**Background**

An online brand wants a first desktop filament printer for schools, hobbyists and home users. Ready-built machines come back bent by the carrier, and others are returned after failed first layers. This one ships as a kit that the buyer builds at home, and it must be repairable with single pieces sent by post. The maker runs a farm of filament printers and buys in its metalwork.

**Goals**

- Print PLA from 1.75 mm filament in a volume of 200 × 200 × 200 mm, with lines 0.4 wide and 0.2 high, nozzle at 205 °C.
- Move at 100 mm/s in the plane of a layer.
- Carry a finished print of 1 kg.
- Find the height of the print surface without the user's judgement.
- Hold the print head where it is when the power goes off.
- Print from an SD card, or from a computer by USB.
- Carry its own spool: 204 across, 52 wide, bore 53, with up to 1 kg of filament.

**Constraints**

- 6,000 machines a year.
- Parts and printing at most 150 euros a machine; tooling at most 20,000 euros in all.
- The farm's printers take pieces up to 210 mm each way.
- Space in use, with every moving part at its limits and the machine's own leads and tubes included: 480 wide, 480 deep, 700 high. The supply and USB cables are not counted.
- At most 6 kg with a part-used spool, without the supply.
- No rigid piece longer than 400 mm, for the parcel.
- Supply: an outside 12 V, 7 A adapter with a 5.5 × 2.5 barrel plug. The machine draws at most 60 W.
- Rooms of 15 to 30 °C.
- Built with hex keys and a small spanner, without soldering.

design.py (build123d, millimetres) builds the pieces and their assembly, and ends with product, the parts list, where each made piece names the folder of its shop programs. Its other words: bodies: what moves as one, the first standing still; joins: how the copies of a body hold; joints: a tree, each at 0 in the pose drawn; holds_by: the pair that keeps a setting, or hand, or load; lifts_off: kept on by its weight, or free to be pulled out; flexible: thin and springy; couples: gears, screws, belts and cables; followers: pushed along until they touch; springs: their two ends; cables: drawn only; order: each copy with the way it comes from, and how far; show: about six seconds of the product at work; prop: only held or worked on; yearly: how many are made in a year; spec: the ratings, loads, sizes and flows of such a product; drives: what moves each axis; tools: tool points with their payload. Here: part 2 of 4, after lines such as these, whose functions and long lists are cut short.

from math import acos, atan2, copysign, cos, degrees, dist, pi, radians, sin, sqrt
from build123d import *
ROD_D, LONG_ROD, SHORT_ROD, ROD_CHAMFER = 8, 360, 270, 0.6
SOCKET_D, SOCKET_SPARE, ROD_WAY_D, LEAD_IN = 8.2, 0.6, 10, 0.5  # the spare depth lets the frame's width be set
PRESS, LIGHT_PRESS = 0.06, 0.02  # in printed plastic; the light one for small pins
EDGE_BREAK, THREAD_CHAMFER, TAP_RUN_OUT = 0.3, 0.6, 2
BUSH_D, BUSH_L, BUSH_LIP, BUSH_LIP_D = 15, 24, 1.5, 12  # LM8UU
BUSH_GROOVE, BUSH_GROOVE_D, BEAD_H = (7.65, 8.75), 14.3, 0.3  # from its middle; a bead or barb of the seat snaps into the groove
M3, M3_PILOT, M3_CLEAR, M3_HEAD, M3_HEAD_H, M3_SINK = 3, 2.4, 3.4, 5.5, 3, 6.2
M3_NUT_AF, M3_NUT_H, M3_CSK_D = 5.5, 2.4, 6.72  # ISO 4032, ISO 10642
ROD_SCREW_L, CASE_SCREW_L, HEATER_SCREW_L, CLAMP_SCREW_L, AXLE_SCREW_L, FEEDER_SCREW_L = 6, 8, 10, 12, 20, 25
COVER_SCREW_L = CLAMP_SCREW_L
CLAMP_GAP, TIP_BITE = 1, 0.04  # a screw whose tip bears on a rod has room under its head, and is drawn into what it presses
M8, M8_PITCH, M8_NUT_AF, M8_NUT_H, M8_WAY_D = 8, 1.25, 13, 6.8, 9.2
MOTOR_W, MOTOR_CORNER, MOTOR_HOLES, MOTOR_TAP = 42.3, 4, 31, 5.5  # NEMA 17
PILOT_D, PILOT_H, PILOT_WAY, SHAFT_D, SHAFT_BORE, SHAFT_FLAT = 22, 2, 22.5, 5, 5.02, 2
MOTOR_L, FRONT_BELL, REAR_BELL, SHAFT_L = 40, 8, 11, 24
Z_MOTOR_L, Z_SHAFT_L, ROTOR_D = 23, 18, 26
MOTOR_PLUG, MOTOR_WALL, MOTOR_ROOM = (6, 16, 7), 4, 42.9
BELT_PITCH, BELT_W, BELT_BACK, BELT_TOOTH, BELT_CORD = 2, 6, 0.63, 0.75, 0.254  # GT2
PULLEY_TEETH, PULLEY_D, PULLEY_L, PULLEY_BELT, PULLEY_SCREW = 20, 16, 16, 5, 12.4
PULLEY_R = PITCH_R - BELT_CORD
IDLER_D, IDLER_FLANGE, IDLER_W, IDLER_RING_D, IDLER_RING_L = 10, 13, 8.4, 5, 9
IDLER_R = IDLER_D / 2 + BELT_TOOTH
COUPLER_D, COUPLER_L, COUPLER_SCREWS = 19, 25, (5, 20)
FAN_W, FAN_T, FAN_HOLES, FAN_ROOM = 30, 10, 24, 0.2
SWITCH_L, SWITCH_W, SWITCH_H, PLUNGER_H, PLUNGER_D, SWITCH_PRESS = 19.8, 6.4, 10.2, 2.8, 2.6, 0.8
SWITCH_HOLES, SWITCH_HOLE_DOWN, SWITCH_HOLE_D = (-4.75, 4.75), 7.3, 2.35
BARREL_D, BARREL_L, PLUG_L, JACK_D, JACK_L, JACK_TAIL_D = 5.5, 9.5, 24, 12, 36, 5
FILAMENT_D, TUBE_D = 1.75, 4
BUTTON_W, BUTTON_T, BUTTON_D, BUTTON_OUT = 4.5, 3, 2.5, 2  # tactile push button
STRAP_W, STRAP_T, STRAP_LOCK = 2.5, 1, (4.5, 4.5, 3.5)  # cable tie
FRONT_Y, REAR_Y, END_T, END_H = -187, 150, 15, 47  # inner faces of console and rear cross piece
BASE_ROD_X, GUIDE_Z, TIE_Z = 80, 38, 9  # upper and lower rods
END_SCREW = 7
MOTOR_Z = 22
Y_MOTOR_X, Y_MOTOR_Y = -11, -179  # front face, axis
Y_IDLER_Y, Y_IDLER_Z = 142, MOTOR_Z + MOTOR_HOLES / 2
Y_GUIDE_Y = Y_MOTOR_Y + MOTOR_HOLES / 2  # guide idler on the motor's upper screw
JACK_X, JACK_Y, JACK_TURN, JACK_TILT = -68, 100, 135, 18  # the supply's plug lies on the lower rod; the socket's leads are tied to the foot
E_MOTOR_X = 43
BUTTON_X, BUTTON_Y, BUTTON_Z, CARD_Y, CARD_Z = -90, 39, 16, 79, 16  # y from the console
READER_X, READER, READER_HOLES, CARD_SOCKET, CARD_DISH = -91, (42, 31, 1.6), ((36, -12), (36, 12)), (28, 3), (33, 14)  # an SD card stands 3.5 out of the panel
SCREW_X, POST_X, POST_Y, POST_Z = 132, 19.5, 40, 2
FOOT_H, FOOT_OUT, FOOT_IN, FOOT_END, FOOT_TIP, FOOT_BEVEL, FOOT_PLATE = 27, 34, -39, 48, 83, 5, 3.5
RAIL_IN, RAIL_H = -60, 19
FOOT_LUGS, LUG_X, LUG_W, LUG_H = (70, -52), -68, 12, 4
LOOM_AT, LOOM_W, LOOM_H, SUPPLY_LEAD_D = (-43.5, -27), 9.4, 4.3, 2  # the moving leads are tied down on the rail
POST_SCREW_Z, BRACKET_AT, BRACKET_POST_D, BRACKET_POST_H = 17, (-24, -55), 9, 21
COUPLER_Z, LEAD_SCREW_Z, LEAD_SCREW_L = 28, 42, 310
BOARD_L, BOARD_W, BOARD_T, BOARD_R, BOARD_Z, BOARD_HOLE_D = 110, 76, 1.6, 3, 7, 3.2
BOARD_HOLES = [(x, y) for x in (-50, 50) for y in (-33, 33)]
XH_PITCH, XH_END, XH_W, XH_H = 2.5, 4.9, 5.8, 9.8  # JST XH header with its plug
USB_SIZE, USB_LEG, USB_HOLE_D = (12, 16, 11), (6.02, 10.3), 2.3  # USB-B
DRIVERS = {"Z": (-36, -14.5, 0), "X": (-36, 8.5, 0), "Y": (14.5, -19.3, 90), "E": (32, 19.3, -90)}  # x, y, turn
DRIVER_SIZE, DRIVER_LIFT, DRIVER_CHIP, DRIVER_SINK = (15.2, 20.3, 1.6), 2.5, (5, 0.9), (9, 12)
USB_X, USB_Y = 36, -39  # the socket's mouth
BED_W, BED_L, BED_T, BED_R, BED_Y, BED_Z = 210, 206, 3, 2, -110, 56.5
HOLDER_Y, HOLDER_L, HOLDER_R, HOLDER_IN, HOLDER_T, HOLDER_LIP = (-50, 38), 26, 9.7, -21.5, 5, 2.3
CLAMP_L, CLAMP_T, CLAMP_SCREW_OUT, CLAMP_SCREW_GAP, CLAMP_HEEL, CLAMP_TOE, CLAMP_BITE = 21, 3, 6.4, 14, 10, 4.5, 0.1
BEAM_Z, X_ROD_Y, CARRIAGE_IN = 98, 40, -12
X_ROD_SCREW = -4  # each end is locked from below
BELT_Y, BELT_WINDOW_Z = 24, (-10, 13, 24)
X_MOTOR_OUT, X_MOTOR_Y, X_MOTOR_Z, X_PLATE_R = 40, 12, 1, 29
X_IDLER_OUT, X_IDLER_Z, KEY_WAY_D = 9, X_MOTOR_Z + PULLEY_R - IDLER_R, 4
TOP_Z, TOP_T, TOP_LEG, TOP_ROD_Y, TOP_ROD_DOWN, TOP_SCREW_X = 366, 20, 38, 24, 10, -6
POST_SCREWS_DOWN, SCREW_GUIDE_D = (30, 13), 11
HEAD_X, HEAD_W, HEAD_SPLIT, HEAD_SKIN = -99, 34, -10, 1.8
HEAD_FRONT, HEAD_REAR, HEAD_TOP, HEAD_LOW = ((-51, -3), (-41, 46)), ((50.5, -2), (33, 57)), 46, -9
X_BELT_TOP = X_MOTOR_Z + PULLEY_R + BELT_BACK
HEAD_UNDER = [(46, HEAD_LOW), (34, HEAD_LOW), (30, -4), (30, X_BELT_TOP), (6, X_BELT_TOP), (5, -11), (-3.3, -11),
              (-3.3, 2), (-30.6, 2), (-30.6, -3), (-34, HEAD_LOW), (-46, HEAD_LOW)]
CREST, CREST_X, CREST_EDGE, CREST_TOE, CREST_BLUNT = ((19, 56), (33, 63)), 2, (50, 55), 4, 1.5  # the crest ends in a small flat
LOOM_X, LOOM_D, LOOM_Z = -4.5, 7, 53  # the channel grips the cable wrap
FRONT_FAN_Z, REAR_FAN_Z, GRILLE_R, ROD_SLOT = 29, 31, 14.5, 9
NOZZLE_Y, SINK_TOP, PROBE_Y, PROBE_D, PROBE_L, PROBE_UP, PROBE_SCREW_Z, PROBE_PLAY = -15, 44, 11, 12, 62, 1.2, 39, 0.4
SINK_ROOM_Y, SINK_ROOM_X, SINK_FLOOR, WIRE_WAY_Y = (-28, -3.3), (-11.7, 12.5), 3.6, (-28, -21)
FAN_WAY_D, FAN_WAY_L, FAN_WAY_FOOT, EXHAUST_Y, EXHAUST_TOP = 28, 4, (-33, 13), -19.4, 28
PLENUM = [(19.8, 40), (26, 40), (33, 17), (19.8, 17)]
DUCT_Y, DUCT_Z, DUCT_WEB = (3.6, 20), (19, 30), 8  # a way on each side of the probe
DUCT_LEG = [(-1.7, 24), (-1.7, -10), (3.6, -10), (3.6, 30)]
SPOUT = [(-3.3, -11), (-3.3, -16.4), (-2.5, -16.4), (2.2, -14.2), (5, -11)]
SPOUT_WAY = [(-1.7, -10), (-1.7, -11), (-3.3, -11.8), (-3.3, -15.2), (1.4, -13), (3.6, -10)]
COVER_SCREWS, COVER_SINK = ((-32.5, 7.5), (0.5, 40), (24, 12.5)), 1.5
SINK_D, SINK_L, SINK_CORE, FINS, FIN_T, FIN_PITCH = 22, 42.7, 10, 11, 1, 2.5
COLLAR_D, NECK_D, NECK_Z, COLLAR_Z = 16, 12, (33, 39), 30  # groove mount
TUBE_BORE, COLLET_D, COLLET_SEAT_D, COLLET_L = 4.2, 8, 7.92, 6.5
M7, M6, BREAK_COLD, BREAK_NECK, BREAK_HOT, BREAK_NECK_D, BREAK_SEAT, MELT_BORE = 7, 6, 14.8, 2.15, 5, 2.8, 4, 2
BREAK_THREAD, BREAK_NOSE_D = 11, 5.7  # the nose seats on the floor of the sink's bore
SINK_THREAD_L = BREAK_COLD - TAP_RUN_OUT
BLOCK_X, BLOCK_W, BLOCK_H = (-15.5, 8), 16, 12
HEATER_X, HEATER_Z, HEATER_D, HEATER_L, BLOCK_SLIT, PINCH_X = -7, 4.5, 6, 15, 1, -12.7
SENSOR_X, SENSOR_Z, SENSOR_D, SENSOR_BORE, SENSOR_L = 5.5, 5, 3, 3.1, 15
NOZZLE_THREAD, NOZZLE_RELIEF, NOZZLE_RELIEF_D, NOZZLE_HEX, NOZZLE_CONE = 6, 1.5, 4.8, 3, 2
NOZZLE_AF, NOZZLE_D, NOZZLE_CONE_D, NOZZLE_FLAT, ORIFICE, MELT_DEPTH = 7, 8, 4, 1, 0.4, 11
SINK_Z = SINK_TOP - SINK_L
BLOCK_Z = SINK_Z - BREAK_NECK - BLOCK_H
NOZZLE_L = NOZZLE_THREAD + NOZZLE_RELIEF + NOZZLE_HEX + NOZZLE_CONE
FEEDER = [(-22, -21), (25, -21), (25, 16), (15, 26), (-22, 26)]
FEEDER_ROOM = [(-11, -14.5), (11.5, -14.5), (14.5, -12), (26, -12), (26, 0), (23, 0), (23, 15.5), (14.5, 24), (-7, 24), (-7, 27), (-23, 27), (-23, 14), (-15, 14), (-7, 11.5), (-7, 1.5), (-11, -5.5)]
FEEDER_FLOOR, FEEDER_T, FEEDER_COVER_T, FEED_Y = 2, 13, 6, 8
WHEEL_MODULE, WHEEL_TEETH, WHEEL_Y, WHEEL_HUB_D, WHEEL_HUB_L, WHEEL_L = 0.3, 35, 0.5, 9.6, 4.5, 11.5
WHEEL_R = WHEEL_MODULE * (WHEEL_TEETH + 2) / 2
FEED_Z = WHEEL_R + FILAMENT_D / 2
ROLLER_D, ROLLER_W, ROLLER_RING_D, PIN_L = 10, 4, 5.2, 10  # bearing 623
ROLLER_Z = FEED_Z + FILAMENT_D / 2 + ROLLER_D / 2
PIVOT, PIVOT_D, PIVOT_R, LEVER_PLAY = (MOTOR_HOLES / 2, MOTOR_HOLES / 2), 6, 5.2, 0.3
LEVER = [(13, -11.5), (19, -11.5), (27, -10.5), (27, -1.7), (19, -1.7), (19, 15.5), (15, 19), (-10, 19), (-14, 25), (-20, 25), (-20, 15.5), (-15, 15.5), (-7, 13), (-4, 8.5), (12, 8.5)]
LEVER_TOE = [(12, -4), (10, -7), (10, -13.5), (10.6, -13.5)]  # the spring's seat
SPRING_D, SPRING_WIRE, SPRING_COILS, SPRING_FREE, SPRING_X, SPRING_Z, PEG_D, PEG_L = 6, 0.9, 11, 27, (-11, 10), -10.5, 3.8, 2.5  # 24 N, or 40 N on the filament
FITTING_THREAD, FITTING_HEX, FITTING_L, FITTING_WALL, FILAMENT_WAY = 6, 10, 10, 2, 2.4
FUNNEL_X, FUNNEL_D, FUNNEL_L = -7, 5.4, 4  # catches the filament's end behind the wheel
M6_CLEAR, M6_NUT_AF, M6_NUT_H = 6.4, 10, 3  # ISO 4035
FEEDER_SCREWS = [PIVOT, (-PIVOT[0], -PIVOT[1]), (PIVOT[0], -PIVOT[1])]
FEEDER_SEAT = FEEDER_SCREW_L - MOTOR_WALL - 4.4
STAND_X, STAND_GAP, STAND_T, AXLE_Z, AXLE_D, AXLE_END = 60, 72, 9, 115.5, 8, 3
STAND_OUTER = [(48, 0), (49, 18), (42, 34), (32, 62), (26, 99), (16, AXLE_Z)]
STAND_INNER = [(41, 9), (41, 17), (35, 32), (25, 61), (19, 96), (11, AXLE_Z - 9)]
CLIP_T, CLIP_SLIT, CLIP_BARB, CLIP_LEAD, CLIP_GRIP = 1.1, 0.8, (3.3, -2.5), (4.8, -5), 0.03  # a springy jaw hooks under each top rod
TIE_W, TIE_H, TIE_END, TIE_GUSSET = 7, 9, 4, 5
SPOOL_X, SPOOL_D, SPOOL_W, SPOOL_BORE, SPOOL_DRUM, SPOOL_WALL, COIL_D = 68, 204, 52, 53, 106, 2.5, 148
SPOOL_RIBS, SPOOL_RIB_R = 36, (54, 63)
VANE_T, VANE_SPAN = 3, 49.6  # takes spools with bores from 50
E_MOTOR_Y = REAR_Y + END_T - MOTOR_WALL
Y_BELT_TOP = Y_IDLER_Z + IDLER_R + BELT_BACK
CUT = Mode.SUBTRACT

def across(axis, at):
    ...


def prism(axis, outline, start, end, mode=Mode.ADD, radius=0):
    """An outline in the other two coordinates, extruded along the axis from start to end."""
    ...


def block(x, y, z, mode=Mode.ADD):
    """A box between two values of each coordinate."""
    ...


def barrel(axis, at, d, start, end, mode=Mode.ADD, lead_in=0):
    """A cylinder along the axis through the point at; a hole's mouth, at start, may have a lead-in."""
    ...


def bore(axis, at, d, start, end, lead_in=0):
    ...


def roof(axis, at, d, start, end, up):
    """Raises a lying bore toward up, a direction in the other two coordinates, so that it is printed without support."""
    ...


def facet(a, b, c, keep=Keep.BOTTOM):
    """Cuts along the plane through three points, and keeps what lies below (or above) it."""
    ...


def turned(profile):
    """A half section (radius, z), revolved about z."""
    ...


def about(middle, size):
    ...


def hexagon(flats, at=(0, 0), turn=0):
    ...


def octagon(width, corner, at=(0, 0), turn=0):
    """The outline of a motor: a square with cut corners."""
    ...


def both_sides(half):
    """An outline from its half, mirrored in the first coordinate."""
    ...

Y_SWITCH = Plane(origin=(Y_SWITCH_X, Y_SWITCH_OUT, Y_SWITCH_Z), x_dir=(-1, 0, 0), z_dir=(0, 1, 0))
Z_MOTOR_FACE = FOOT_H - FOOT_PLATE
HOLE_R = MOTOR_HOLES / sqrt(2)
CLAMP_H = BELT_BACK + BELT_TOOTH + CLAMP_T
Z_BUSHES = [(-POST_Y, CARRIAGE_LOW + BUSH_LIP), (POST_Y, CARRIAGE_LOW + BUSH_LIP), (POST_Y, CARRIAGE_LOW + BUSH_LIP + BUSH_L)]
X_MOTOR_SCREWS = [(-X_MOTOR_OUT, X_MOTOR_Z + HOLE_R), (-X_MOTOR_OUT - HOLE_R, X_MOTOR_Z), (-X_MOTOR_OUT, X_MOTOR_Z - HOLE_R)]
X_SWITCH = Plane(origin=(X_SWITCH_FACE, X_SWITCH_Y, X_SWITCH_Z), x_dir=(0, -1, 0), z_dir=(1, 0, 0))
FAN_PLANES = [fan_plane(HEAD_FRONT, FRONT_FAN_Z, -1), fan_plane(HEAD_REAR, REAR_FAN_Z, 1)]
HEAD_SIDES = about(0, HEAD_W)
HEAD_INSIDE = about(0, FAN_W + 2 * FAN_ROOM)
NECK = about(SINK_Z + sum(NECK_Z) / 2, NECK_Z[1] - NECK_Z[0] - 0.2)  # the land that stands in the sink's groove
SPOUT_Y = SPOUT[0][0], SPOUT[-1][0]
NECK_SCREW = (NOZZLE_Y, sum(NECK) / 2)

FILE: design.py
def head_body():
    """The whole head with what runs through both of its halves."""
    (y0, z0), (y1, z1) = CREST
    rear_y = HEAD_REAR[0][0] + (HEAD_REAR[1][0] - HEAD_REAR[0][0]) * (HEAD_TOP - HEAD_REAR[0][1]) / (HEAD_REAR[1][1] - HEAD_REAR[0][1])
    left, right = HEAD_SIDES
    prism("x", [(CREST_TOE, HEAD_TOP), (CREST_TOE, z0), (y0, z0), (y1, z1), HEAD_REAR[1], (rear_y, HEAD_TOP)], left, right)
    prism("z", [(left, CREST_TOE), (right, CREST_TOE), (CREST_X, y0), (left, y0)], HEAD_TOP, z1, CUT)
    facet((CREST_X, y0, z0), (CREST_X, y1, z1), (left, y1, CREST_EDGE[0]))
    facet((right, CREST_TOE, HEAD_TOP), (CREST_X, y1, z1 - 1), (right, y1, CREST_EDGE[1]))
    split(bisect_by=Plane.XY.offset(z1 - CREST_BLUNT), keep=Keep.BOTTOM)
    prism("x", [*HEAD_FRONT, (rear_y, HEAD_TOP), HEAD_REAR[0], *HEAD_UNDER], *HEAD_SIDES)
    bore("y", (LOOM_X, LOOM_Z), LOOM_D, y0, HEAD_REAR[0][0])
    block(about(LOOM_X, LOOM_D - 2), (y0, HEAD_REAR[0][0]), (LOOM_Z, z1), CUT)
    for plane in FAN_PLANES:  # 30 mm fans behind hexagonal openings
        with Locations(plane.offset(-HEAD_SKIN - FAN_T / 2 - FAN_ROOM)):
            Box(FAN_W + 2 * FAN_ROOM, FAN_W + 2 * FAN_ROOM, FAN_T + 2 * FAN_ROOM, mode=CUT)
        with BuildSketch(plane) as opening:
            RegularPolygon(GRILLE_R, 6, rotation=90)
        extrude(opening.sketch, amount=-HEAD_SKIN - 1, mode=CUT)
    # The slit rear seat grips its bushing and the front one lets it float; the rods leave downward once the bushings are slid out
    for y, d in ((-X_ROD_Y, BUSH_D + 0.1), (X_ROD_Y, BUSH_D - PRESS)):
        bore("x", (y, 0), d, *about(0, BUSH_L + 0.4))
        bore("x", (y, 0), ROD_WAY_D, *HEAD_SIDES)
        block(HEAD_SIDES, about(y, ROD_SLOT), (HEAD_LOW, 0), CUT)
    # The front fan's whole ring blows into the heat sink's room, whose floor closes round the lowest fin; the air leaves through the cover
    with Locations(FAN_PLANES[0].offset(-HEAD_SKIN - FAN_T - 2 * FAN_ROOM)):
        Cylinder(FAN_WAY_D / 2, FAN_WAY_L, align=(Align.CENTER, Align.CENTER, Align.MAX), mode=CUT)
    block(SINK_ROOM_X, (FAN_WAY_FOOT[0], SINK_ROOM_Y[0]), (FAN_WAY_FOOT[1], SINK_Z + COLLAR_Z), CUT)
    block(SINK_ROOM_X, SINK_ROOM_Y, (SINK_FLOOR, SINK_Z + COLLAR_Z), CUT)
    block((SINK_ROOM_X[0], 0), SINK_ROOM_Y, (0, SINK_FLOOR), CUT)
    bore("z", (0, NOZZLE_Y), SINK_D + 1.2, 0, SINK_FLOOR)
    block((left, 0), (EXHAUST_Y, SINK_ROOM_Y[1]), (0, EXHAUST_TOP), CUT)
    # The rear fan blows past both sides of the probe and down to the spout
    prism("x", PLENUM, *HEAD_INSIDE, CUT)
    for side in (-1, 1):
        block((side * DUCT_WEB, side * HEAD_INSIDE[1]), DUCT_Y, DUCT_Z, CUT)
    prism("x", DUCT_LEG, *HEAD_INSIDE, CUT)
    for outline, half, mode in ((SPOUT, right, Mode.ADD), (SPOUT_WAY, HEAD_INSIDE[1], CUT)):
        top, low = outline[0][1], min(z for _, z in outline)
        with BuildPart(mode=Mode.PRIVATE) as spout:
            prism("x", outline, -half, half)
            prism("y", both_sides([(half, top), (half - top + low, low)]), *SPOUT_Y, Mode.INTERSECT)
        add(spout.part, mode=mode)
    # Groove mount of the heat sink
    for d, span in ((COLLAR_D, (SINK_Z + COLLAR_Z, NECK[0])), (NECK_D, NECK), (COLLAR_D, (NECK[1], HEAD_TOP))):
        bore("z", (0, NOZZLE_Y), d + 0.2, *span)
    # Ways for the leads of heater, thermistor and fans
    block((HEAD_INSIDE[0], HEAD_SPLIT), WIRE_WAY_Y, (0, HEAD_TOP), CUT)
    block((HEAD_INSIDE[0], HEAD_SPLIT), (-34, WIRE_WAY_Y[0]), (20, 39), CUT)
    block((HEAD_SPLIT - 3, HEAD_SPLIT), (y0, 25), (38, z1), CUT)


def cover_outline(play):
    """The side of the head that is the cover: all but the front wall, which the shell keeps to its full width."""
    (y0, z0), (y1, z1) = HEAD_FRONT
    shift, slope = HEAD_SKIN + FAN_ROOM + play, (y1 - y0) / (z1 - z0)
    return [(y0 + shift + slope * (z - z0), z) for z in (-20, 70)] + [(60, 70), (60, -20)]


def make_head_shell():
    with BuildPart() as shell:
        head_body()
        prism("x", cover_outline(0), HEAD_SIDES[0], HEAD_SPLIT, CUT)
        for d, span in ((COLLAR_D, (SINK_Z + COLLAR_Z, NECK[0])), (NECK_D, NECK), (COLLAR_D, (NECK[1], HEAD_TOP))):
            block((HEAD_SPLIT, 0), about(NOZZLE_Y, d + 0.2), span, CUT)
        way = (PROBE_PLAY / sqrt(2), PROBE_Y), PROBE_D + PROBE_PLAY, -20, HEAD_TOP
        bore("z", *way)
        roof("z", *way, (-1, 0))  # the screw presses the probe into this vee
        seat = PROBE_D / 2 + CASE_SCREW_L - CLAMP_GAP
        bore("x", (PROBE_Y, PROBE_SCREW_Z), M3_PILOT, 0, seat)
        bore("x", (PROBE_Y, PROBE_SCREW_Z), M3_SINK, seat, HEAD_SIDES[1])
        for at in COVER_SCREWS:
            bore("x", at, M3_PILOT, HEAD_SPLIT, HEAD_SIDES[0] + COVER_SINK + COVER_SCREW_L + 1)
        for x in about(0, CLAMP_SCREW_GAP):
            bore("z", (x, BELT_Y - CLAMP_SCREW_OUT), M3_PILOT, X_BELT_TOP, X_BELT_TOP + CLAMP_SCREW_L - 4)
    return shell.part


def make_head_cover():
    with BuildPart() as cover:
        head_body()
        prism("x", cover_outline(0.2), HEAD_SIDES[0], HEAD_SPLIT, Mode.INTERSECT)
        block(HEAD_SIDES, (BELT_Y - CLAMP_HEEL - 0.5, BELT_Y + CLAMP_TOE + 0.5), (0, X_BELT_TOP + 0.4), CUT)  # clears the belt clamp
        block((HEAD_SPLIT - 3, HEAD_SPLIT), (CREST[0][0], HEAD_REAR[0][0]), (CREST_EDGE[0] + 1, CREST[1][1]), CUT)
        for y in (-X_ROD_Y, X_ROD_Y):  # the shell alone locates the bushings
            bore("x", (y, 0), BUSH_D + 0.4, *about(0, BUSH_L + 0.4))
        # A tongue closes the groove mount, and a screw through it presses the sink's neck into the shell
        block((HEAD_SPLIT, -4), about(NOZZLE_Y, NECK_D - 0.4), (NECK[0] + 0.1, HEAD_TOP))
        bore("z", (0, NOZZLE_Y), NECK_D + 0.4, NECK[0], HEAD_TOP)
        bore("z", (0, NOZZLE_Y), COLLAR_D + 0.4, NECK[1] - 0.1, HEAD_TOP)
        seat = -NECK_D / 2 - CASE_SCREW_L + CLAMP_GAP
        bore("x", NECK_SCREW, M3_PILOT, seat, 0)
        bore("x", NECK_SCREW, M3_SINK, seat, HEAD_SIDES[0])
        for at in COVER_SCREWS:
            bore("x", at, M3_CLEAR, HEAD_SIDES[0], HEAD_SPLIT)
            bore("x", at, M3_SINK, HEAD_SIDES[0], HEAD_SIDES[0] + COVER_SINK)
    return cover.part


FIN_GROOVES = [FIN_T + k * FIN_PITCH for k in range(FINS + 1)]
FINNED_L = FIN_GROOVES[FINS - 1]


def make_heat_sink():
    with BuildPart() as sink:
        turned([(0, 0), (SINK_D / 2, 0), (SINK_D / 2, FINNED_L), (COLLAR_D / 2, FINNED_L), (COLLAR_D / 2, NECK_Z[0]), (NECK_D / 2, NECK_Z[0]),
                (NECK_D / 2, NECK_Z[1]), (COLLAR_D / 2, NECK_Z[1]), (COLLAR_D / 2, SINK_L), (0, SINK_L)])
        with BuildSketch(*(Plane.XY.offset(z) for z in FIN_GROOVES)):
            Circle(SINK_D)
            Circle(SINK_CORE / 2, mode=CUT)
        extrude(amount=FIN_PITCH - FIN_T, mode=CUT)
        bore("z", (0, 0), M7, 0, SINK_THREAD_L)
        bore("z", (0, 0), M7 - 1, 0, BREAK_COLD)
        bore("z", (0, 0), TUBE_BORE, 0, SINK_L)
        bore("z", (0, 0), COLLET_SEAT_D, SINK_L, SINK_L - COLLET_L, EDGE_BREAK)
    return sink.part


def make_heat_break():
    """Its origin is the foot of the M7 thread."""
    hot, c = -BREAK_NECK - BREAK_HOT, THREAD_CHAMFER
    with BuildPart() as throat:
        turned([(0, hot), (M6 / 2 - c, hot), (M6 / 2, hot + c), (M6 / 2, -BREAK_NECK), (BREAK_NECK_D / 2, -BREAK_NECK), (BREAK_NECK_D / 2, 0),
                (M7 / 2, 0), (M7 / 2, BREAK_THREAD - c), (BREAK_NOSE_D / 2, BREAK_THREAD), (BREAK_NOSE_D / 2, BREAK_COLD), (0, BREAK_COLD)])
        bore("z", (0, 0), MELT_BORE, hot, BREAK_COLD)
        bore("z", (0, 0), TUBE_BORE, BREAK_COLD, BREAK_COLD - BREAK_SEAT)
    return throat.part


def make_heater_block():
    with BuildPart() as hot_block:
        block(BLOCK_X, about(0, BLOCK_W), (0, BLOCK_H))
        bore("z", (0, 0), M6, 0, BLOCK_H)
        bore("y", (HEATER_X, HEATER_Z), HEATER_D, *about(0, BLOCK_W))
        bore("y", (SENSOR_X, SENSOR_Z), SENSOR_BORE, *about(0, BLOCK_W))
        block((BLOCK_X[0], HEATER_X), about(0, BLOCK_W), about(HEATER_Z, BLOCK_SLIT), CUT)
        bore("z", (PINCH_X, 0), M3_CLEAR, 0, HEATER_Z)
        bore("z", (PINCH_X, 0), M3, HEATER_Z, BLOCK_H)
        bore("z", (SENSOR_X, 0), M3, 0, SENSOR_Z)
    return hot_block.part


def make_nozzle():
    """Its origin is the tip. M6 thread, 7 mm spanner."""
    shoulder, c = NOZZLE_CONE + NOZZLE_HEX, THREAD_CHAMFER
    with BuildPart() as nozzle:
        turned([(0, 0), (NOZZLE_FLAT / 2, 0), (NOZZLE_CONE_D / 2, NOZZLE_CONE), (NOZZLE_D / 2, NOZZLE_CONE), (NOZZLE_D / 2, shoulder), (NOZZLE_RELIEF_D / 2, shoulder),
                (NOZZLE_RELIEF_D / 2, shoulder + NOZZLE_RELIEF), (M6 / 2, shoulder + NOZZLE_RELIEF), (M6 / 2, NOZZLE_L - c), (M6 / 2 - c, NOZZLE_L), (0, NOZZLE_L)])
        prism("z", hexagon(NOZZLE_AF), 0, NOZZLE_L, Mode.INTERSECT)
        bore("z", (0, 0), MELT_BORE, NOZZLE_L, NOZZLE_L - MELT_DEPTH + 0.6)
        with Locations((0, 0, NOZZLE_L - MELT_DEPTH + 0.3)):
            Cone(0, MELT_BORE / 2, 0.6, mode=CUT)
        bore("z", (0, 0), ORIFICE, 0, NOZZLE_L)
    return nozzle.part


# ---- Feeder
def make_feeder_body():
    with BuildPart() as feeder:
        prism("y", FEEDER, 0, FEEDER_T, radius=2)
        prism("y", FEEDER_ROOM, FEEDER_FLOOR, FEEDER_T, CUT)
        barrel("y", PIVOT, PIVOT_D, 0, FEEDER_T)
        barrel("x", (FEED_Y, SPRING_Z), PEG_D, SPRING_X[0], SPRING_X[0] + PEG_L)
        bore("y", (0, 0), 2 * WHEEL_R + 1.5, 0, FEEDER_T)
        for at in FEEDER_SCREWS:
            bore("y", at, M3_CLEAR, 0, FEEDER_T)
        bore("x", (FEED_Y, FEED_Z), FILAMENT_WAY, FEEDER[1][0], FEEDER[0][0], LEAD_IN)
        with Locations(Plane(origin=(FUNNEL_X, FEED_Y, FEED_Z), z_dir=(-1, 0, 0))):
            Cone(FUNNEL_D / 2, FILAMENT_WAY / 2, FUNNEL_L, align=(Align.CENTER, Align.CENTER, Align.MIN), mode=CUT)
        # The tube fitting screws into a nut that drops into a slot
        trap = FEEDER[0][0] + FITTING_WALL, FEEDER[0][0] + FITTING_WALL + M6_NUT_H + 0.3
        bore("x", (FEED_Y, FEED_Z), M6_CLEAR, FEEDER[0][0], FEEDER[0][0] + FITTING_THREAD + 1)
        prism("x", hexagon(M6_NUT_AF + 0.2, (FEED_Y, FEED_Z), 30), *trap, CUT)
        block(trap, (FEED_Y, FEEDER_T), about(FEED_Z, (M6_NUT_AF + 0.2) * 2 / sqrt(3)), CUT)
    return feeder.part


def make_feeder_cover():
    top = FEEDER_T + FEEDER_COVER_T
    with BuildPart() as cover:
        prism("y", FEEDER, FEEDER_T, top, radius=2)
        chamfer(cover.faces().sort_by(Axis.Y)[-1].edges(), 1)
        block((FEEDER[0][0], -7), (FEEDER_T, top), (21, FEEDER[-1][1]), CUT)  # notch at the lever's tail
        bore("y", (0, 0), SHAFT_D + 1.5, FEEDER_T, top)
        for at in FEEDER_SCREWS:
            bore("y", at, M3_CLEAR, FEEDER_T, top)
            bore("y", at, M3_SINK, FEEDER_SEAT, top)
    return cover.part


LEVER_Y = (FEEDER_FLOOR + LEVER_PLAY, FEEDER_T - LEVER_PLAY)


def make_feeder_lever():
    """Its upper arm carries the pinch roller; a thumb on the pad of its lower arm lifts the roller off the filament."""
    with BuildPart() as lever:
        prism("y", LEVER + LEVER_TOE, *LEVER_Y)
        barrel("y", PIVOT, 2 * PIVOT_R, *LEVER_Y)
        barrel("x", (FEED_Y, SPRING_Z), PEG_D, SPRING_X[1], SPRING_X[1] - PEG_L)
        bore("y", PIVOT, PIVOT_D + LEVER_PLAY, *LEVER_Y)
        bore("y", (0, ROLLER_Z), ROLLER_D + 1, *about(FEED_Y, ROLLER_W + 0.8))
        block((-ROLLER_D, ROLLER_D / 2 + 0.5), about(FEED_Y, ROLLER_W + 0.8), (0, ROLLER_Z + 1), CUT)
        for face, way in zip(about(FEED_Y, ROLLER_W), (-1, 1)):  # bosses bear on the inner ring only
            barrel("y", (0, ROLLER_Z), ROLLER_RING_D - 0.2, face, face + way)
        bore("y", (0, ROLLER_Z), M3 - LIGHT_PRESS, *reversed(LEVER_Y))
        bore("x", (FEED_Y, FEED_Z), FILAMENT_WAY + 1.2, LEVER[1][0], LEVER[-1][0], LEAD_IN)
    return lever.part


WHEEL_SCREW_Z = WHEEL_HUB_L / 2


def make_drive_wheel():
    pitch_r, root = WHEEL_MODULE * WHEEL_TEETH / 2, WHEEL_R - 2.25 * WHEEL_MODULE
    flank = [(r, pi / 2 / WHEEL_TEETH - (r - pitch_r) * 0.364 / pitch_r) for r in (root, WHEEL_R)]
    tooth = [(r, -a) for r, a in flank] + flank[::-1]
    teeth = [(r * cos(a + 2 * pi * k / WHEEL_TEETH), r * sin(a + 2 * pi * k / WHEEL_TEETH)) for k in range(WHEEL_TEETH) for r, a in tooth]
    with BuildPart() as wheel:
        prism("z", teeth, WHEEL_HUB_L, WHEEL_L)
        barrel("z", (0, 0), WHEEL_HUB_D, 0, WHEEL_HUB_L)
        bore("z", (0, 0), SHAFT_BORE, 0, WHEEL_L, EDGE_BREAK)
        bore("x", (0, WHEEL_SCREW_Z), M3, 0, WHEEL_HUB_D)
    return wheel.part


def make_feeder_spring():
    with BuildPart() as spring:
        barrel("z", (0, 0), SPRING_D, 0, SPRING_X[1] - SPRING_X[0])
        bore("z", (0, 0), SPRING_D - 2 * SPRING_WIRE, 0, SPRING_X[1] - SPRING_X[0])
    return spring.part


# ---- Spool stand
STAND_FRAMES = [STAND_X + side * (STAND_GAP + STAND_T) / 2 for side in (-1, 1)]


def make_stand_frame():
    with BuildPart() as frame:
        with BuildSketch(Plane.YZ) as outline:
            for half, mode in ((STAND_OUTER, Mode.ADD), (STAND_INNER, CUT)):
                with BuildLine():
                    Polyline(*both_sides(half), close=True)
                make_face(mode=mode)
            fillet([v for v in outline.vertices() if 20 < v.Y < 95], 30)
            fillet([v for v in outline.vertices() if v.Y > 95], 12)
            fillet([v for v in outline.vertices() if v.Y < 1], 3)
        extrude(amount=STAND_T / 2, both=True)
        sides, r = about(0, STAND_T), SOCKET_D / 2
        (barb, barb_z), (lead, lead_z) = CLIP_BARB, CLIP_LEAD
        for way in (-1, 1):  # a notch over each rod; a slit frees its inner side as a jaw, out of the head's way
            y, z = way * (TOP_ROD_Y + r - ROD_D / 2 + CLIP_GRIP), ROD_D / 2 - r
            back, tip = y - way * (r + CLIP_T), way * (TOP_ROD_Y - lead)
            prism("x", [(way * (TOP_ROD_Y - barb), 0), (way * (TOP_ROD_Y - barb), barb_z), (tip, lead_z), (tip - way * CLIP_T, lead_z), (back, z), (back, 0)], *sides)
            with BuildSketch(across("x", sides[0])) as slit:
                with Locations((y, z)):
                    Circle(r + CLIP_T + CLIP_SLIT)
                    Circle(r + CLIP_T, mode=CUT)
                    Rectangle(ROD_D, ROD_D, align=(Align.MAX if way > 0 else Align.MIN, Align.MIN), mode=Mode.INTERSECT)
            extrude(slit.sketch, amount=STAND_T, mode=CUT)
            bore("x", (y, z), SOCKET_D, *sides)
        bore("x", (0, AXLE_Z + 0.2), AXLE_D + 0.4, *about(0, STAND_T))
        block(about(0, STAND_T), about(0, TIE_W - PRESS), (TIE_H / 2, TIE_H), CUT)
    return frame.part


def make_stand_tie():
    with BuildPart() as tie:
        block(about(0, STAND_GAP + 2 * (STAND_T + TIE_END)), about(0, TIE_W), (0, TIE_H))
        chamfer(tie.edges().filter_by(Axis.Z), 2)
        for side in (-1, 1):  # gussets against the frames
            prism("z", [(side * x, y) for y, x in both_sides([(TIE_W / 2, STAND_GAP / 2 - TIE_GUSSET), (TIE_W / 2 + TIE_GUSSET, STAND_GAP / 2)])], 0, TIE_H)
        for x in STAND_FRAMES:  # cross laps
            block(about(x - STAND_X, STAND_T), about(0, TIE_W), (0, TIE_H / 2), CUT)
    return tie.part


def make_spool_axle():
    """Along z, with the spool's middle at 0: two journals, and four vanes that carry the spool by its bore."""
    left, right = (x - SPOOL_X for x in about(STAND_X, STAND_GAP - 1))
    r = VANE_SPAN / 2
    vane = both_sides([(AXLE_D / 2 + 1, left), (r, left + r - AXLE_D / 2), (r, right - 8), (AXLE_D / 2 + 3, right)])
    with BuildPart() as axle:
        barrel("z", (0, 0), AXLE_D, left - STAND_T - AXLE_END, right + STAND_T + AXLE_END)
        for axis in "xy":
            prism(axis, vane, *about(0, VANE_T))
    return axle.part


# ---- Bought parts
def make_spool():
    w, t, rim = SPOOL_W / 2, SPOOL_WALL, SPOOL_D / 2
    drum, hub = SPOOL_DRUM / 2, SPOOL_BORE / 2
    half = [(drum - t, w), (rim, w), (rim, w - t - 1), (rim - 3, w - t - 1), (rim - 3, w - t), (drum, w - t)]
    with BuildPart() as spool:
        turned(half + [(r, -z) for r, z in reversed(half)])
        turned([(hub, -w), (hub + t, -w), (hub + t, w), (hub, w)])
        with PolarLocations((hub + drum) / 2, 6, 20):
            Box(drum - hub - 1, t - 0.5, SPOOL_W)
        for z in (-w + t / 2, w - t / 2):
            with Locations((0, 0, z)):
                with PolarLocations(drum + 21, 24):
                    Box(20, 2.5, t, mode=CUT)
        for way in (-1, 1):  # a ring of short ribs round the drum
            with BuildSketch(Plane.XY.offset(way * w)):
                Circle(SPOOL_RIB_R[1])
                Circle(SPOOL_RIB_R[0], mode=CUT)
                with PolarLocations(sum(SPOOL_RIB_R) / 2, SPOOL_RIBS):
                    Rectangle(12, 1, mode=CUT)
            extrude(amount=-way, mode=CUT)
    return spool.part


def make_filament_coil():
    with BuildPart() as coil:
        barrel("z", (0, 0), COIL_D, *about(0, SPOOL_W - 2 * SPOOL_WALL))
        fillet(coil.edges().filter_by(GeomType.CIRCLE), 3)
        bore("z", (0, 0), SPOOL_DRUM, *about(0, SPOOL_W))
    return coil.part


MOTOR_SQUARE = [(x, y) for x in about(0, MOTOR_HOLES) for y in about(0, MOTOR_HOLES)]


def motor_front(depth):
    prism("z", octagon(MOTOR_W, MOTOR_CORNER), -depth, 0)
    barrel("z", (0, 0), PILOT_D, 0, PILOT_H)
    bore("z", (0, 0), SHAFT_D + 0.06, PILOT_H, -depth)
    for at in MOTOR_SQUARE:
        bore("z", at, M3, 0, -MOTOR_TAP)


def make_motor_front():
    with BuildPart() as bell:
        motor_front(FRONT_BELL)
    return bell.part


def make_motor_stator():
    with BuildPart() as stack:
        prism("z", octagon(MOTOR_W, MOTOR_CORNER + 1.5), REAR_BELL - MOTOR_L, -FRONT_BELL)
        bore("z", (0, 0), ROTOR_D + 0.4, REAR_BELL - MOTOR_L, -FRONT_BELL)
    return stack.part


def motor_plug(length):
    """The keyed six-way socket with its plug, on the +x side."""
    block((MOTOR_W / 2, MOTOR_W / 2 + MOTOR_PLUG[0]), about(0, MOTOR_PLUG[1]), (1 - length, 1 - length + MOTOR_PLUG[2]))


def make_motor_rear():
    with BuildPart() as bell:
        prism("z", octagon(MOTOR_W, MOTOR_CORNER), -MOTOR_L, REAR_BELL - MOTOR_L)
        motor_plug(MOTOR_L)
        bore("z", (0, 0), SHAFT_D + 0.06, -MOTOR_L, 0)
        bore("z", (0, 0), 9, -MOTOR_L, 2 - MOTOR_L)
        for at in MOTOR_SQUARE:  # heads of the tie screws
            bore("z", at, 6.5, -MOTOR_L, 2.5 - MOTOR_L)
            barrel("z", at, 5.2, 0.5 - MOTOR_L, 2.5 - MOTOR_L)
            block(about(at[0], 3), about(at[1], 0.8), (-MOTOR_L, 1.7 - MOTOR_L), CUT)
            block(about(at[0], 0.8), about(at[1], 3), (-MOTOR_L, 1.7 - MOTOR_L), CUT)
    return bell.part


def rotor(length, shaft, core):
    with BuildPart() as part:
        barrel("z", (0, 0), SHAFT_D, 2 - length, shaft)
        barrel("z", (0, 0), ROTOR_D, core[0] + 0.1, core[1] - 0.1)
        chamfer(part.edges().sort_by(Axis.Z)[-1], 0.3)
        block((SHAFT_FLAT, SHAFT_D), about(0, SHAFT_D), (PILOT_H + 2, shaft), CUT)
    return part.part


Z_CORE = (7 - Z_MOTOR_L, -6.5)


def make_motor_rotor():
    return rotor(MOTOR_L, SHAFT_L, (REAR_BELL - MOTOR_L, -FRONT_BELL))


def make_flat_motor_rotor():
    return rotor(Z_MOTOR_L, Z_SHAFT_L, Z_CORE)


def make_flat_motor_case():
    with BuildPart() as case:
        motor_front(Z_MOTOR_L)
        motor_plug(Z_MOTOR_L)
        bore("z", (0, 0), ROTOR_D + 0.4, *Z_CORE)
    return case.part

def make_bushing():
    with BuildPart() as bush:
        r, w, (near, far) = BUSH_D / 2, BUSH_L / 2, BUSH_GROOVE
        half = [(ROD_D / 2 + 0.02, w - 0.6), (r - 1.5, w - 0.6), (r - 1.5, w), (r - 0.4, w), (r, w - 0.4), (r, far), (BUSH_GROOVE_D / 2, far), (BUSH_GROOVE_D / 2, near), (r, near)]
        turned(half + [(x, -z) for x, z in reversed(half)])
    return bush.part


def make_pulley():
    rim, hub = PULLEY_BELT - BELT_W / 2 - 0.7, PULLEY_BELT + BELT_W / 2 + 0.7
    with BuildPart() as pulley:
        with BuildSketch():
            Circle(PULLEY_R)
            with PolarLocations(PULLEY_R - 0.2, PULLEY_TEETH):
                Circle(0.58, mode=CUT)
        extrude(amount=hub)
        barrel("z", (0, 0), PULLEY_D, 0, rim)
        barrel("z", (0, 0), PULLEY_D, hub, PULLEY_L)
        bore("z", (0, 0), SHAFT_BORE, 0, PULLEY_L)
        bore("x", (0, PULLEY_SCREW), M3, 0, PULLEY_D)
    return pulley.part


def make_idler_wheel():
    half = [(IDLER_RING_D / 2 + 0.03, IDLER_W / 2), (IDLER_FLANGE / 2, IDLER_W / 2), (IDLER_FLANGE / 2, IDLER_W / 2 - 0.8), (IDLER_D / 2, IDLER_W / 2 - 0.8)]
    with BuildPart() as wheel:
        turned(half + [(r, -z) for r, z in reversed(half)])
    return wheel.part


def ring(outside, inside, start, end):
    with BuildPart() as part:
        barrel("z", (0, 0), outside, start, end)
        bore("z", (0, 0), inside, start, end)
    return part.part


def make_idler_ring():
    return ring(IDLER_RING_D, M3 + 0.02, *about(0, IDLER_RING_L))


def make_roller_outer():
    return ring(ROLLER_D, ROLLER_RING_D + 0.06, 0, ROLLER_W)


def make_roller_inner():
    return ring(ROLLER_RING_D, M3, 0, ROLLER_W)


def belt(wheels):
    """A toothed belt round wheels (x, y, radius of its land) in counter-clockwise order; the first is the pulley."""
    pairs = list(zip(wheels, wheels[1:] + wheels[:1]))
    normals = [atan2(b[1] - a[1], b[0] - a[0]) - acos((a[2] - b[2]) / dist(a[:2], b[:2])) for a, b in pairs]
    on = lambda wheel, angle, out: Vector(wheel[0] + (wheel[2] + out) * cos(angle), wheel[1] + (wheel[2] + out) * sin(angle))
    back, teeth = [], []
    for k, ((a, b), angle) in enumerate(zip(pairs, normals)):
        wrap = (angle - normals[k - 1]) % (2 * pi)
        back += [Edge.make_three_point_arc(*(on(a, angle - wrap * f, BELT_BACK) for f in (1, 0.5, 0))), Edge.make_line(on(a, angle, BELT_BACK), on(b, angle, BELT_BACK))]
        count = round(wrap * a[2] / BELT_PITCH) if k else 0  # on the pulley the teeth lie in its grooves
        teeth += [(on(a, turn, 0), turn) for turn in (angle - wrap * (n + 0.5) / count for n in reversed(range(count)))]
        run = on(b, angle, 0) - on(a, angle, 0)
        first, last = 1 if k else 4, run.length - (1 if k < len(wheels) - 1 else 4)
        teeth += [(on(a, angle, 0) + run.normalized() * (first + n * BELT_PITCH), angle) for n in range(int((last - first) / BELT_PITCH) + 1)]
    tooth = [Vector(0, -0.65), Vector(-BELT_TOOTH, -0.3), Vector(-BELT_TOOTH, 0.3), Vector(0, 0.65)]
    seat = [on(wheels[0], normals[0] - (normals[0] - normals[-1]) % (2 * pi) * f, 0) for f in (1, 0.5, 0)]
    points = [seat[2], *(at + corner.rotate(Axis.Z, degrees(turn)) for at, turn in teeth for corner in tooth), seat[0]]
    inside = Wire([*Wire.make_polygon(points, close=False).edges(), Edge.make_three_point_arc(*seat)])
    with BuildPart() as part:
        extrude(Pos(Z=-BELT_W / 2) * Face(Wire(back), [inside]), amount=BELT_W, dir=(0, 0, 1))
    return part.part


X_PULLEY_X, X_IDLER_X = -SCREW_X - X_MOTOR_OUT, SCREW_X + X_IDLER_OUT


def make_x_belt():
    return belt([(X_PULLEY_X, X_MOTOR_Z, PULLEY_R), (X_IDLER_X, X_IDLER_Z, IDLER_R)])


def make_y_belt():
    return belt([(Y_MOTOR_Y, MOTOR_Z, PULLEY_R), (Y_IDLER_Y, Y_IDLER_Z, IDLER_R), (Y_GUIDE_Y, Y_IDLER_Z, IDLER_R)])


def make_coupler():
    with BuildPart() as coupler:
        barrel("z", (0, 0), COUPLER_D, 0, COUPLER_L)
        chamfer(coupler.edges().filter_by(GeomType.CIRCLE), 0.5)
        bore("z", (0, 0), SHAFT_BORE, 0, COUPLER_L)
        bore("z", (0, 0), M8 + 0.1, COUPLER_L, LEAD_SCREW_Z - COUPLER_Z)
        for k in range(4):  # the flexing slits
            side = 1 if k % 2 else -1
            block(about(0, COUPLER_D), (side * COUPLER_D, -side * 5), about(9.5 + 2 * k, 0.6), CUT)
        for z in COUPLER_SCREWS:
            bore("x", (0, z), 4, 0, COUPLER_D)
    return coupler.part


def make_fan():
    with BuildPart() as fan:
        with BuildSketch():
            RectangleRounded(FAN_W, FAN_W, 2.5)
            Circle(FAN_W / 2 - 1, mode=CUT)
            with GridLocations(FAN_HOLES, FAN_HOLES, 2, 2):
                Circle(1.6, mode=CUT)
        extrude(amount=FAN_T / 2, both=True)
        barrel("z", (0, 0), 17, -FAN_T / 2, FAN_T / 2 - 0.5)
        with Locations((0, 0, 0.6 - FAN_T / 2)):
            with PolarLocations(11, 4, 45):
                Box(7, 1.6, 1.2)
        with Locations((0, 0, 0.6)):
            with PolarLocations(10.4, 7):
                Box(5.4, 7, 0.7, rotation=(45, 0, 0))
    return fan.part


def make_switch_body():
    """Its top is z = 0."""
    with BuildPart() as switch:
        block(about(0, SWITCH_L), about(0, SWITCH_W), (-SWITCH_H, 0))
        bore("z", (0, 0), PLUNGER_D + 0.1, 0, -4)
        for x in SWITCH_HOLES:
            bore("y", (x, -SWITCH_HOLE_DOWN), SWITCH_HOLE_D, *about(0, SWITCH_W))
        for x in (-7, 0, 7):
            block(about(x, 0.5), about(0, 3), (-SWITCH_H - 3, -SWITCH_H))
    return switch.part


def make_switch_plunger():
    with BuildPart() as plunger:
        barrel("z", (0, 0), PLUNGER_D, -3, PLUNGER_H)
        fillet(plunger.edges().sort_by(Axis.Z)[-1], 0.6)
    return plunger.part


def make_rocker():
    with BuildPart() as rocker:
        block(about(0, 21), about(0, 15), (0, 2))
        block(about(0, 19), about(0, 12.7), (-11, 0))
        prism("y", [(-8.3, 2), (8.3, 2), (8.3, 5.1), (0, 3.1), (-8.3, 3.1)], *about(0, 10))
        for x in (-3.5, 3.5):
            block(about(x, 0.8), about(0, 4.8), (-17.1, -11))
    return rocker.part


def make_jack():
    with BuildPart() as jack:
        turned([(0, -JACK_L), (JACK_TAIL_D / 2, -JACK_L), (4, 10 - JACK_L), (JACK_D / 2, 14 - JACK_L), (JACK_D / 2, 0), (0, 0)])
        bore("z", (0, 0), BARREL_D, 0, -BARREL_L - 0.5)
    return jack.part


def make_supply_plug():
    with BuildPart() as plug:
        turned([(0, -BARREL_L), (BARREL_D / 2, -BARREL_L), (BARREL_D / 2, 0), (5, 0), (5, PLUG_L - 8), (2.5, PLUG_L), (0, PLUG_L)])
    return plug.part


def make_card_reader():
    with BuildPart() as reader:
        block((0, READER[0]), about(0, READER[1]), (0, READER[2]))
        block((0.5, 28), about(0, CARD_SOCKET[0]), (READER[2], READER[2] + CARD_SOCKET[1]))
        block((0.5, 27), about(0, 24.4), (READER[2] + 0.3, READER[2] + 2.6), CUT)
        block((34, 40), about(0, 16), (READER[2], READER[2] + 6))
        for at in READER_HOLES:
            bore("z", at, BOARD_HOLE_D, 0, READER[2])
    return reader.part


def make_pause_button():
    with BuildPart() as button:
        block(about(0, BUTTON_W), about(0, BUTTON_W), (0, BUTTON_T))
        barrel("z", (0, 0), BUTTON_D, BUTTON_T, BUTTON_T + BUTTON_OUT)
    return button.part


CHIP_TOP = DRIVER_LIFT + DRIVER_SIZE[2] + DRIVER_CHIP[1]


def make_stepper_driver():
    """A module on two pin strips, with its chip and its current trimmer."""
    w, length, t = DRIVER_SIZE
    with BuildPart() as driver:
        block(about(0, w), about(0, length), (DRIVER_LIFT, DRIVER_LIFT + t))
        for x in about(0, w - DRIVER_LIFT):
            block(about(x, DRIVER_LIFT), about(0, length), (0, DRIVER_LIFT))
        block(about(0, DRIVER_CHIP[0]), about(0, DRIVER_CHIP[0]), (DRIVER_LIFT, CHIP_TOP))
        barrel("z", (0, length / 2 - 2.5), 3, DRIVER_LIFT, CHIP_TOP + 0.5)
    return driver.part


def make_driver_sink():
    w, h = DRIVER_SINK
    with BuildPart() as sink:
        block(about(0, w), about(0, w), (0, h))
        with GridLocations(2.7, 0, 3, 1):
            block(about(0, 1.8), about(0, w), (2, h), CUT)
    return sink.part


def cable_tie(width, low, high, lock):
    """Drawn tight round a width along x, between two heights; lock is the x and z on which its lock stands."""
    with BuildPart() as tie:
        prism("y", both_sides([(width / 2 + STRAP_T, low - STRAP_T), (width / 2 + STRAP_T, high + STRAP_T)]), *about(0, STRAP_W), radius=STRAP_T)
        block(about(lock[0], STRAP_LOCK[0]), about(0, STRAP_LOCK[1]), (lock[1], lock[1] + STRAP_LOCK[2]))
        block(about(0, width), about(0, STRAP_W), (low, high), CUT)
    return tie.part


LUG_GRIP = LUG_W / 2 - 0.8  # from the strap in the lug's hole to the lug's end


def make_loom_tie():
    return cable_tie(LOOM_W, STRAP_T + 0.6, RAIL_H + LOOM_H, ((LOOM_W + STRAP_LOCK[0]) / 2, RAIL_H))


def make_supply_tie():
    return cable_tie(LUG_GRIP, RAIL_H - LUG_H - SUPPLY_LEAD_D, RAIL_H, (0, RAIL_H))


def header(length, width, height):
    """A keyed header with its plug."""
    with BuildPart() as part:
        block(about(0, length), about(0, width), (0, height - 2.5))
        block(about(0, length - 1.4), about(0, width - 1.6), (height - 2.5, height))
        block(about(0, 1.5), (-width / 2, 0.7 - width / 2), (2, height), CUT)
    return part.part


def make_xh(ways):
    return header((ways - 1) * XH_PITCH + XH_END, XH_W, XH_H)


def make_usb_socket():
    """USB-B: the mouth is at y = 0 and looks along +y."""
    with BuildPart() as socket:
        block(about(0, USB_SIZE[0]), (-USB_SIZE[1], 0), (0, USB_SIZE[2]))
        block(about(0, 8.5), (-9, 0), about(USB_SIZE[2] / 2 + 0.5, 7.8), CUT)
    return socket.part


def make_usb_plug():
    with BuildPart() as plug:
        block(about(0, 8.4), (-9, 2), about(0, 7.7))
        prism("z", both_sides([(6, 2), (6, 18), (3.5, 26)]), *about(0, 10.5), radius=1)
    return plug.part


def make_probe():
    with BuildPart() as probe:
        turned([(0, 0), (5.2, 0), (5.2, 5), (PROBE_D / 2, 5), (PROBE_D / 2, PROBE_L - 3), (4.5, PROBE_L), (3, PROBE_L + 4), (0, PROBE_L + 4)])
    return probe.part


def pin(d, length, start=0):
    with BuildPart() as part:
        barrel("z", (0, 0), d, start, start + length)
        chamfer(part.edges().filter_by(GeomType.CIRCLE), d / 12)
    return part.part


def make_collet():
    with BuildPart() as collet:
        turned([(TUBE_D / 2, -COLLET_L), (COLLET_D / 2, -COLLET_L), (COLLET_D / 2, 0), (2.8, 0), (2.8, 1.5), (3.6, 1.5), (3.6, 2.7), (TUBE_D / 2, 2.7)])
    return collet.part


def make_fitting():
    with BuildPart() as fitting:
        prism("z", hexagon(FITTING_HEX), 0, FITTING_L - 3)
        barrel("z", (0, 0), M6, -FITTING_THREAD, 0)
        barrel("z", (0, 0), 8, FITTING_L - 3, FITTING_L)
        bore("z", (0, 0), TUBE_D, FITTING_L, 0)
        bore("z", (0, 0), FILAMENT_WAY, -FITTING_THREAD, 0, 1)
    return fitting.part


def cap_screw(length, d=M3, head=M3_HEAD, key=2.5):
    with BuildPart() as screw:
        turned([(0, -length), (d / 2 - 0.35, -length), (d / 2, 0.35 - length), (d / 2, 0), (head / 2, 0), (head / 2, 0.9 * d), (head / 2 - 0.1 * d, d), (0, d)])
        prism("z", hexagon(key), 0.45 * d, d, CUT)
    return screw.part


def countersunk_screw(length):
    with BuildPart() as screw:
        turned([(0, -length), (M3 / 2 - 0.3, -length), (M3 / 2, 0.3 - length), (M3 / 2, (M3 - M3_CSK_D) / 2), (M3_CSK_D / 2, 0), (0, 0)])
        prism("z", hexagon(2), -1.3, 0, CUT)
    return screw.part


def set_screw(d, length):
    with BuildPart() as screw:
        turned([(0, -length), (0.38 * d, -length), (d / 2, 0.12 * d - length), (d / 2, 0), (0, 0)])
        prism("z", hexagon(d / 2), -0.4 * d, 0, CUT)
    return screw.part


def nut(d, flats, height):
    with BuildPart() as part:
        prism("z", hexagon(flats), 0, height)
        bore("z", (0, 0), d, 0, height)
    return part.part


# ---- Places
def along(point, z, x=None):
    """A place at the point, with the piece's z (and x) along the given directions."""
    return Plane(origin=point, z_dir=z, x_dir=x).location


def rod_screw(rod_point, way):
    return along(Vector(rod_point) + Vector(way) * (ROD_D / 2 + ROD_SCREW_L - TIP_BITE), way)


X, Y, Z = Vector(1, 0, 0), Vector(0, 1, 0), Vector(0, 0, 1)
SIDES = (-1, 1)
CONSOLE, REAR, BED, HEAD = Pos(Y=FRONT_Y), Pos(Y=REAR_Y), Pos(0, BED_Y, BED_Z), Pos(HEAD_X, 0, BEAM_Z)
FEET = [Pos(-SCREW_X, 0, 0) * Rot(Z=180), Pos(SCREW_X, 0, 0)]
CARRIAGES = [Pos(side * SCREW_X, 0, BEAM_Z) for side in SIDES]
CORNERS = [Pos(side * SCREW_X, 0, TOP_Z) for side in SIDES]
HOLDERS = [Pos(side * BASE_ROD_X, BED_Y + y, GUIDE_Z) * Rot(Z=90 - side * 90) for side in SIDES for y in HOLDER_Y]
FEEDER_AT = Pos(E_MOTOR_X, REAR_Y + END_T, MOTOR_Z)
HOT_END = HEAD * Pos(Y=NOZZLE_Y)
BLOCK_AT = HOT_END * Pos(Z=BLOCK_Z)
MOTORS = [along((X_PULLEY_X, X_MOTOR_Y, BEAM_Z + X_MOTOR_Z), Y, (-1, 0, -1)), along((Y_MOTOR_X, Y_MOTOR_Y, MOTOR_Z), X, Y), along((E_MOTOR_X, E_MOTOR_Y, MOTOR_Z), Y, -X)]
Z_MOTORS = [foot * Pos(Z=Z_MOTOR_FACE) * Rot(Z=135) for foot in FEET]
COUPLERS = [motor * Pos(Z=COUPLER_Z - Z_MOTOR_FACE) for motor in Z_MOTORS]
PULLEYS = [MOTORS[0] * Pos(Z=BELT_Y - PULLEY_BELT - X_MOTOR_Y), MOTORS[1] * Pos(Z=-PULLEY_BELT - Y_MOTOR_X)]
WHEEL_AT = MOTORS[2] * Pos(Z=MOTOR_WALL + WHEEL_Y)
IDLERS = [along((X_IDLER_X, BELT_Y, BEAM_Z + X_IDLER_Z), Y), along((0, Y_IDLER_Y, Y_IDLER_Z), X), along((0, Y_GUIDE_Y, Y_IDLER_Z), X)]
ROLLER_AT = FEEDER_AT * along((0, FEED_Y - ROLLER_W / 2, ROLLER_Z), Y)
SWITCHES = [CARRIAGES[0] * X_SWITCH.location, CONSOLE * Y_SWITCH.location]
CLAMPS = [HEAD * Pos(0, BELT_Y, X_BELT_TOP), Pos(0, BED_Y, Y_BELT_TOP) * Rot(Z=-90)]
JACK_Z = JACK_L * sin(radians(JACK_TILT)) + JACK_TAIL_D / 2 * cos(radians(JACK_TILT))
JACK_AT = Pos(JACK_X, JACK_Y, JACK_Z) * Rot(Z=JACK_TURN) * Rot(Y=90 - JACK_TILT)
READER_AT = Pos(READER_X, FRONT_Y + CARD_Y, CARD_Z)
BUTTON_AT = along((BUTTON_X, FRONT_Y + BUTTON_Y, BUTTON_Z), -X, Z)
LOOM_TIE, SUPPLY_TIE = FEET[0] * Pos(*LOOM_AT) * Rot(Z=90), FEET[0] * Pos(LUG_X - (LUG_W - LUG_GRIP) / 2, FOOT_LUGS[1])
BOARD_TOP = BOARD_Z + BOARD_T
DRIVER_PLACES = [Pos(x, y, BOARD_TOP) * Rot(Z=turn) for x, y, turn in DRIVERS.values()]
USB_PLUG = Pos(USB_X, USB_Y, BOARD_TOP + USB_SIZE[2] / 2 + 0.5) * Rot(Z=180)
TOP_ROD_Z = TOP_Z - TOP_ROD_DOWN
SPOOL_AT = along((SPOOL_X, 0, TOP_ROD_Z + AXLE_Z), X, Z)

BUSHES = {
    "bed": [holder * along((0, 0, 0), Y) for holder in HOLDERS],
    "left": [CARRIAGES[0] * Pos(-POST_X, y, z + BUSH_L / 2) for y, z in Z_BUSHES],
    "right": [CARRIAGES[1] * Pos(POST_X, y, z + BUSH_L / 2) for y, z in Z_BUSHES],
    "head": [HEAD * along((0, y, 0), X) for y in (-X_ROD_Y, X_ROD_Y)]}
END_SCREWS = {f"{end} {name}": (side, y) for end, y in (("console", FRONT_Y - END_SCREW), ("rear", REAR_Y + END_SCREW)) for name, side in zip(("left", "right"), SIDES)}
ROD_SCREWS = {  # the heads at the guide rods stand out, where a sunk one would leave too little thread
    **{name: [rod_screw((side * BASE_ROD_X, y, z), X * side) for z in (TIE_Z, GUIDE_Z)] for name, (side, y) in END_SCREWS.items()},
    **{f"foot {name}": [foot * rod_screw((POST_X, y, POST_SCREW_Z), X) for y in (-POST_Y, POST_Y)] for name, foot in zip(("left", "right"), FEET)},
    "beam": [carriage * rod_screw((side * X_ROD_SCREW, y, 0), -Z) for side, carriage in zip(SIDES, CARRIAGES) for y in (-X_ROD_Y, X_ROD_Y)],
    "rails": [rod_screw((side * BASE_ROD_X, 0, TIE_Z), Z) for side in SIDES]}
CORNER_LOCKS = {  # on the rod's axis, looking toward the screw; the screws are headless in these thin walls
    f"{kind} {name}": [corner * place for place in group] for name, side, corner in zip(("left", "right"), SIDES, CORNERS) for kind, group in (
        ("corner", [along((side * POST_X, way * POST_Y, -down), X * side, Z) for way, down in zip(SIDES, POST_SCREWS_DOWN)]),
        ("top", [Pos(side * TOP_SCREW_X, way * TOP_ROD_Y, -TOP_ROD_DOWN) for way in SIDES]))}
COVER_SCREW_PLACES = {
    **{f"{name} bracket": [foot * Pos(*BRACKET_AT, FOOT_H - M3_HEAD_H)] for name, foot in zip(("left", "right"), FEET)},
    "cover": [HEAD * along((HEAD_SIDES[0] + COVER_SINK, y, z), -X) for y, z in COVER_SCREWS]}
CASE_SCREWS = {
    "board": [Pos(x, y, BOARD_TOP) for x, y in BOARD_HOLES],
    "reader": [READER_AT * Pos(x, y, READER[2]) for x, y in READER_HOLES],
    "neck": [HEAD * along((TIP_BITE - NECK_D / 2 - CASE_SCREW_L, *NECK_SCREW), -X)],
    "probe": [HEAD * along((PROBE_D / 2 + CASE_SCREW_L - TIP_BITE, PROBE_Y, PROBE_SCREW_Z), X)]}
CLAMP_SCREWS = [clamp * along((x, -CLAMP_SCREW_OUT, -CLAMP_H), -Z) for clamp in CLAMPS for x in about(0, CLAMP_SCREW_GAP)]
SWITCH_SCREWS = [switch * along((x, SWITCH_W / 2, -SWITCH_HOLE_DOWN), Y) for switch in SWITCHES for x in SWITCH_HOLES]
MOTOR_SCREWS = {
    "x": [CARRIAGES[0] * along((x, X_MOTOR_Y + MOTOR_WALL, z), Y) for x, z in X_MOTOR_SCREWS],
    "y": [along((Y_MOTOR_X + MOTOR_WALL, Y_GUIDE_Y, MOTOR_Z - MOTOR_HOLES / 2), X)],
    **{name: [foot * Pos(0, y, FOOT_H) for y in (-HOLE_R, HOLE_R)] for name, foot in zip(("left", "right"), FEET)}}
SET_SCREWS = {
    **{name: [pulley * along((SHAFT_FLAT + M3, 0, PULLEY_SCREW), X)] for name, pulley in zip("xy", PULLEYS)},
    "wheel": [WHEEL_AT * along((SHAFT_FLAT + M3, 0, WHEEL_SCREW_Z), X)],
    "sensor": [BLOCK_AT * along((SENSOR_X, 0, SENSOR_Z - SENSOR_D / 2 - M3), -Z)]}
COUPLER_SET_SCREWS = [coupler * along((r + 6, 0, z), X) for coupler in COUPLERS for r, z in zip((SHAFT_FLAT, M8 / 2), COUPLER_SCREWS)]


def places(table):
    return [place for group in table.values() for place in group]
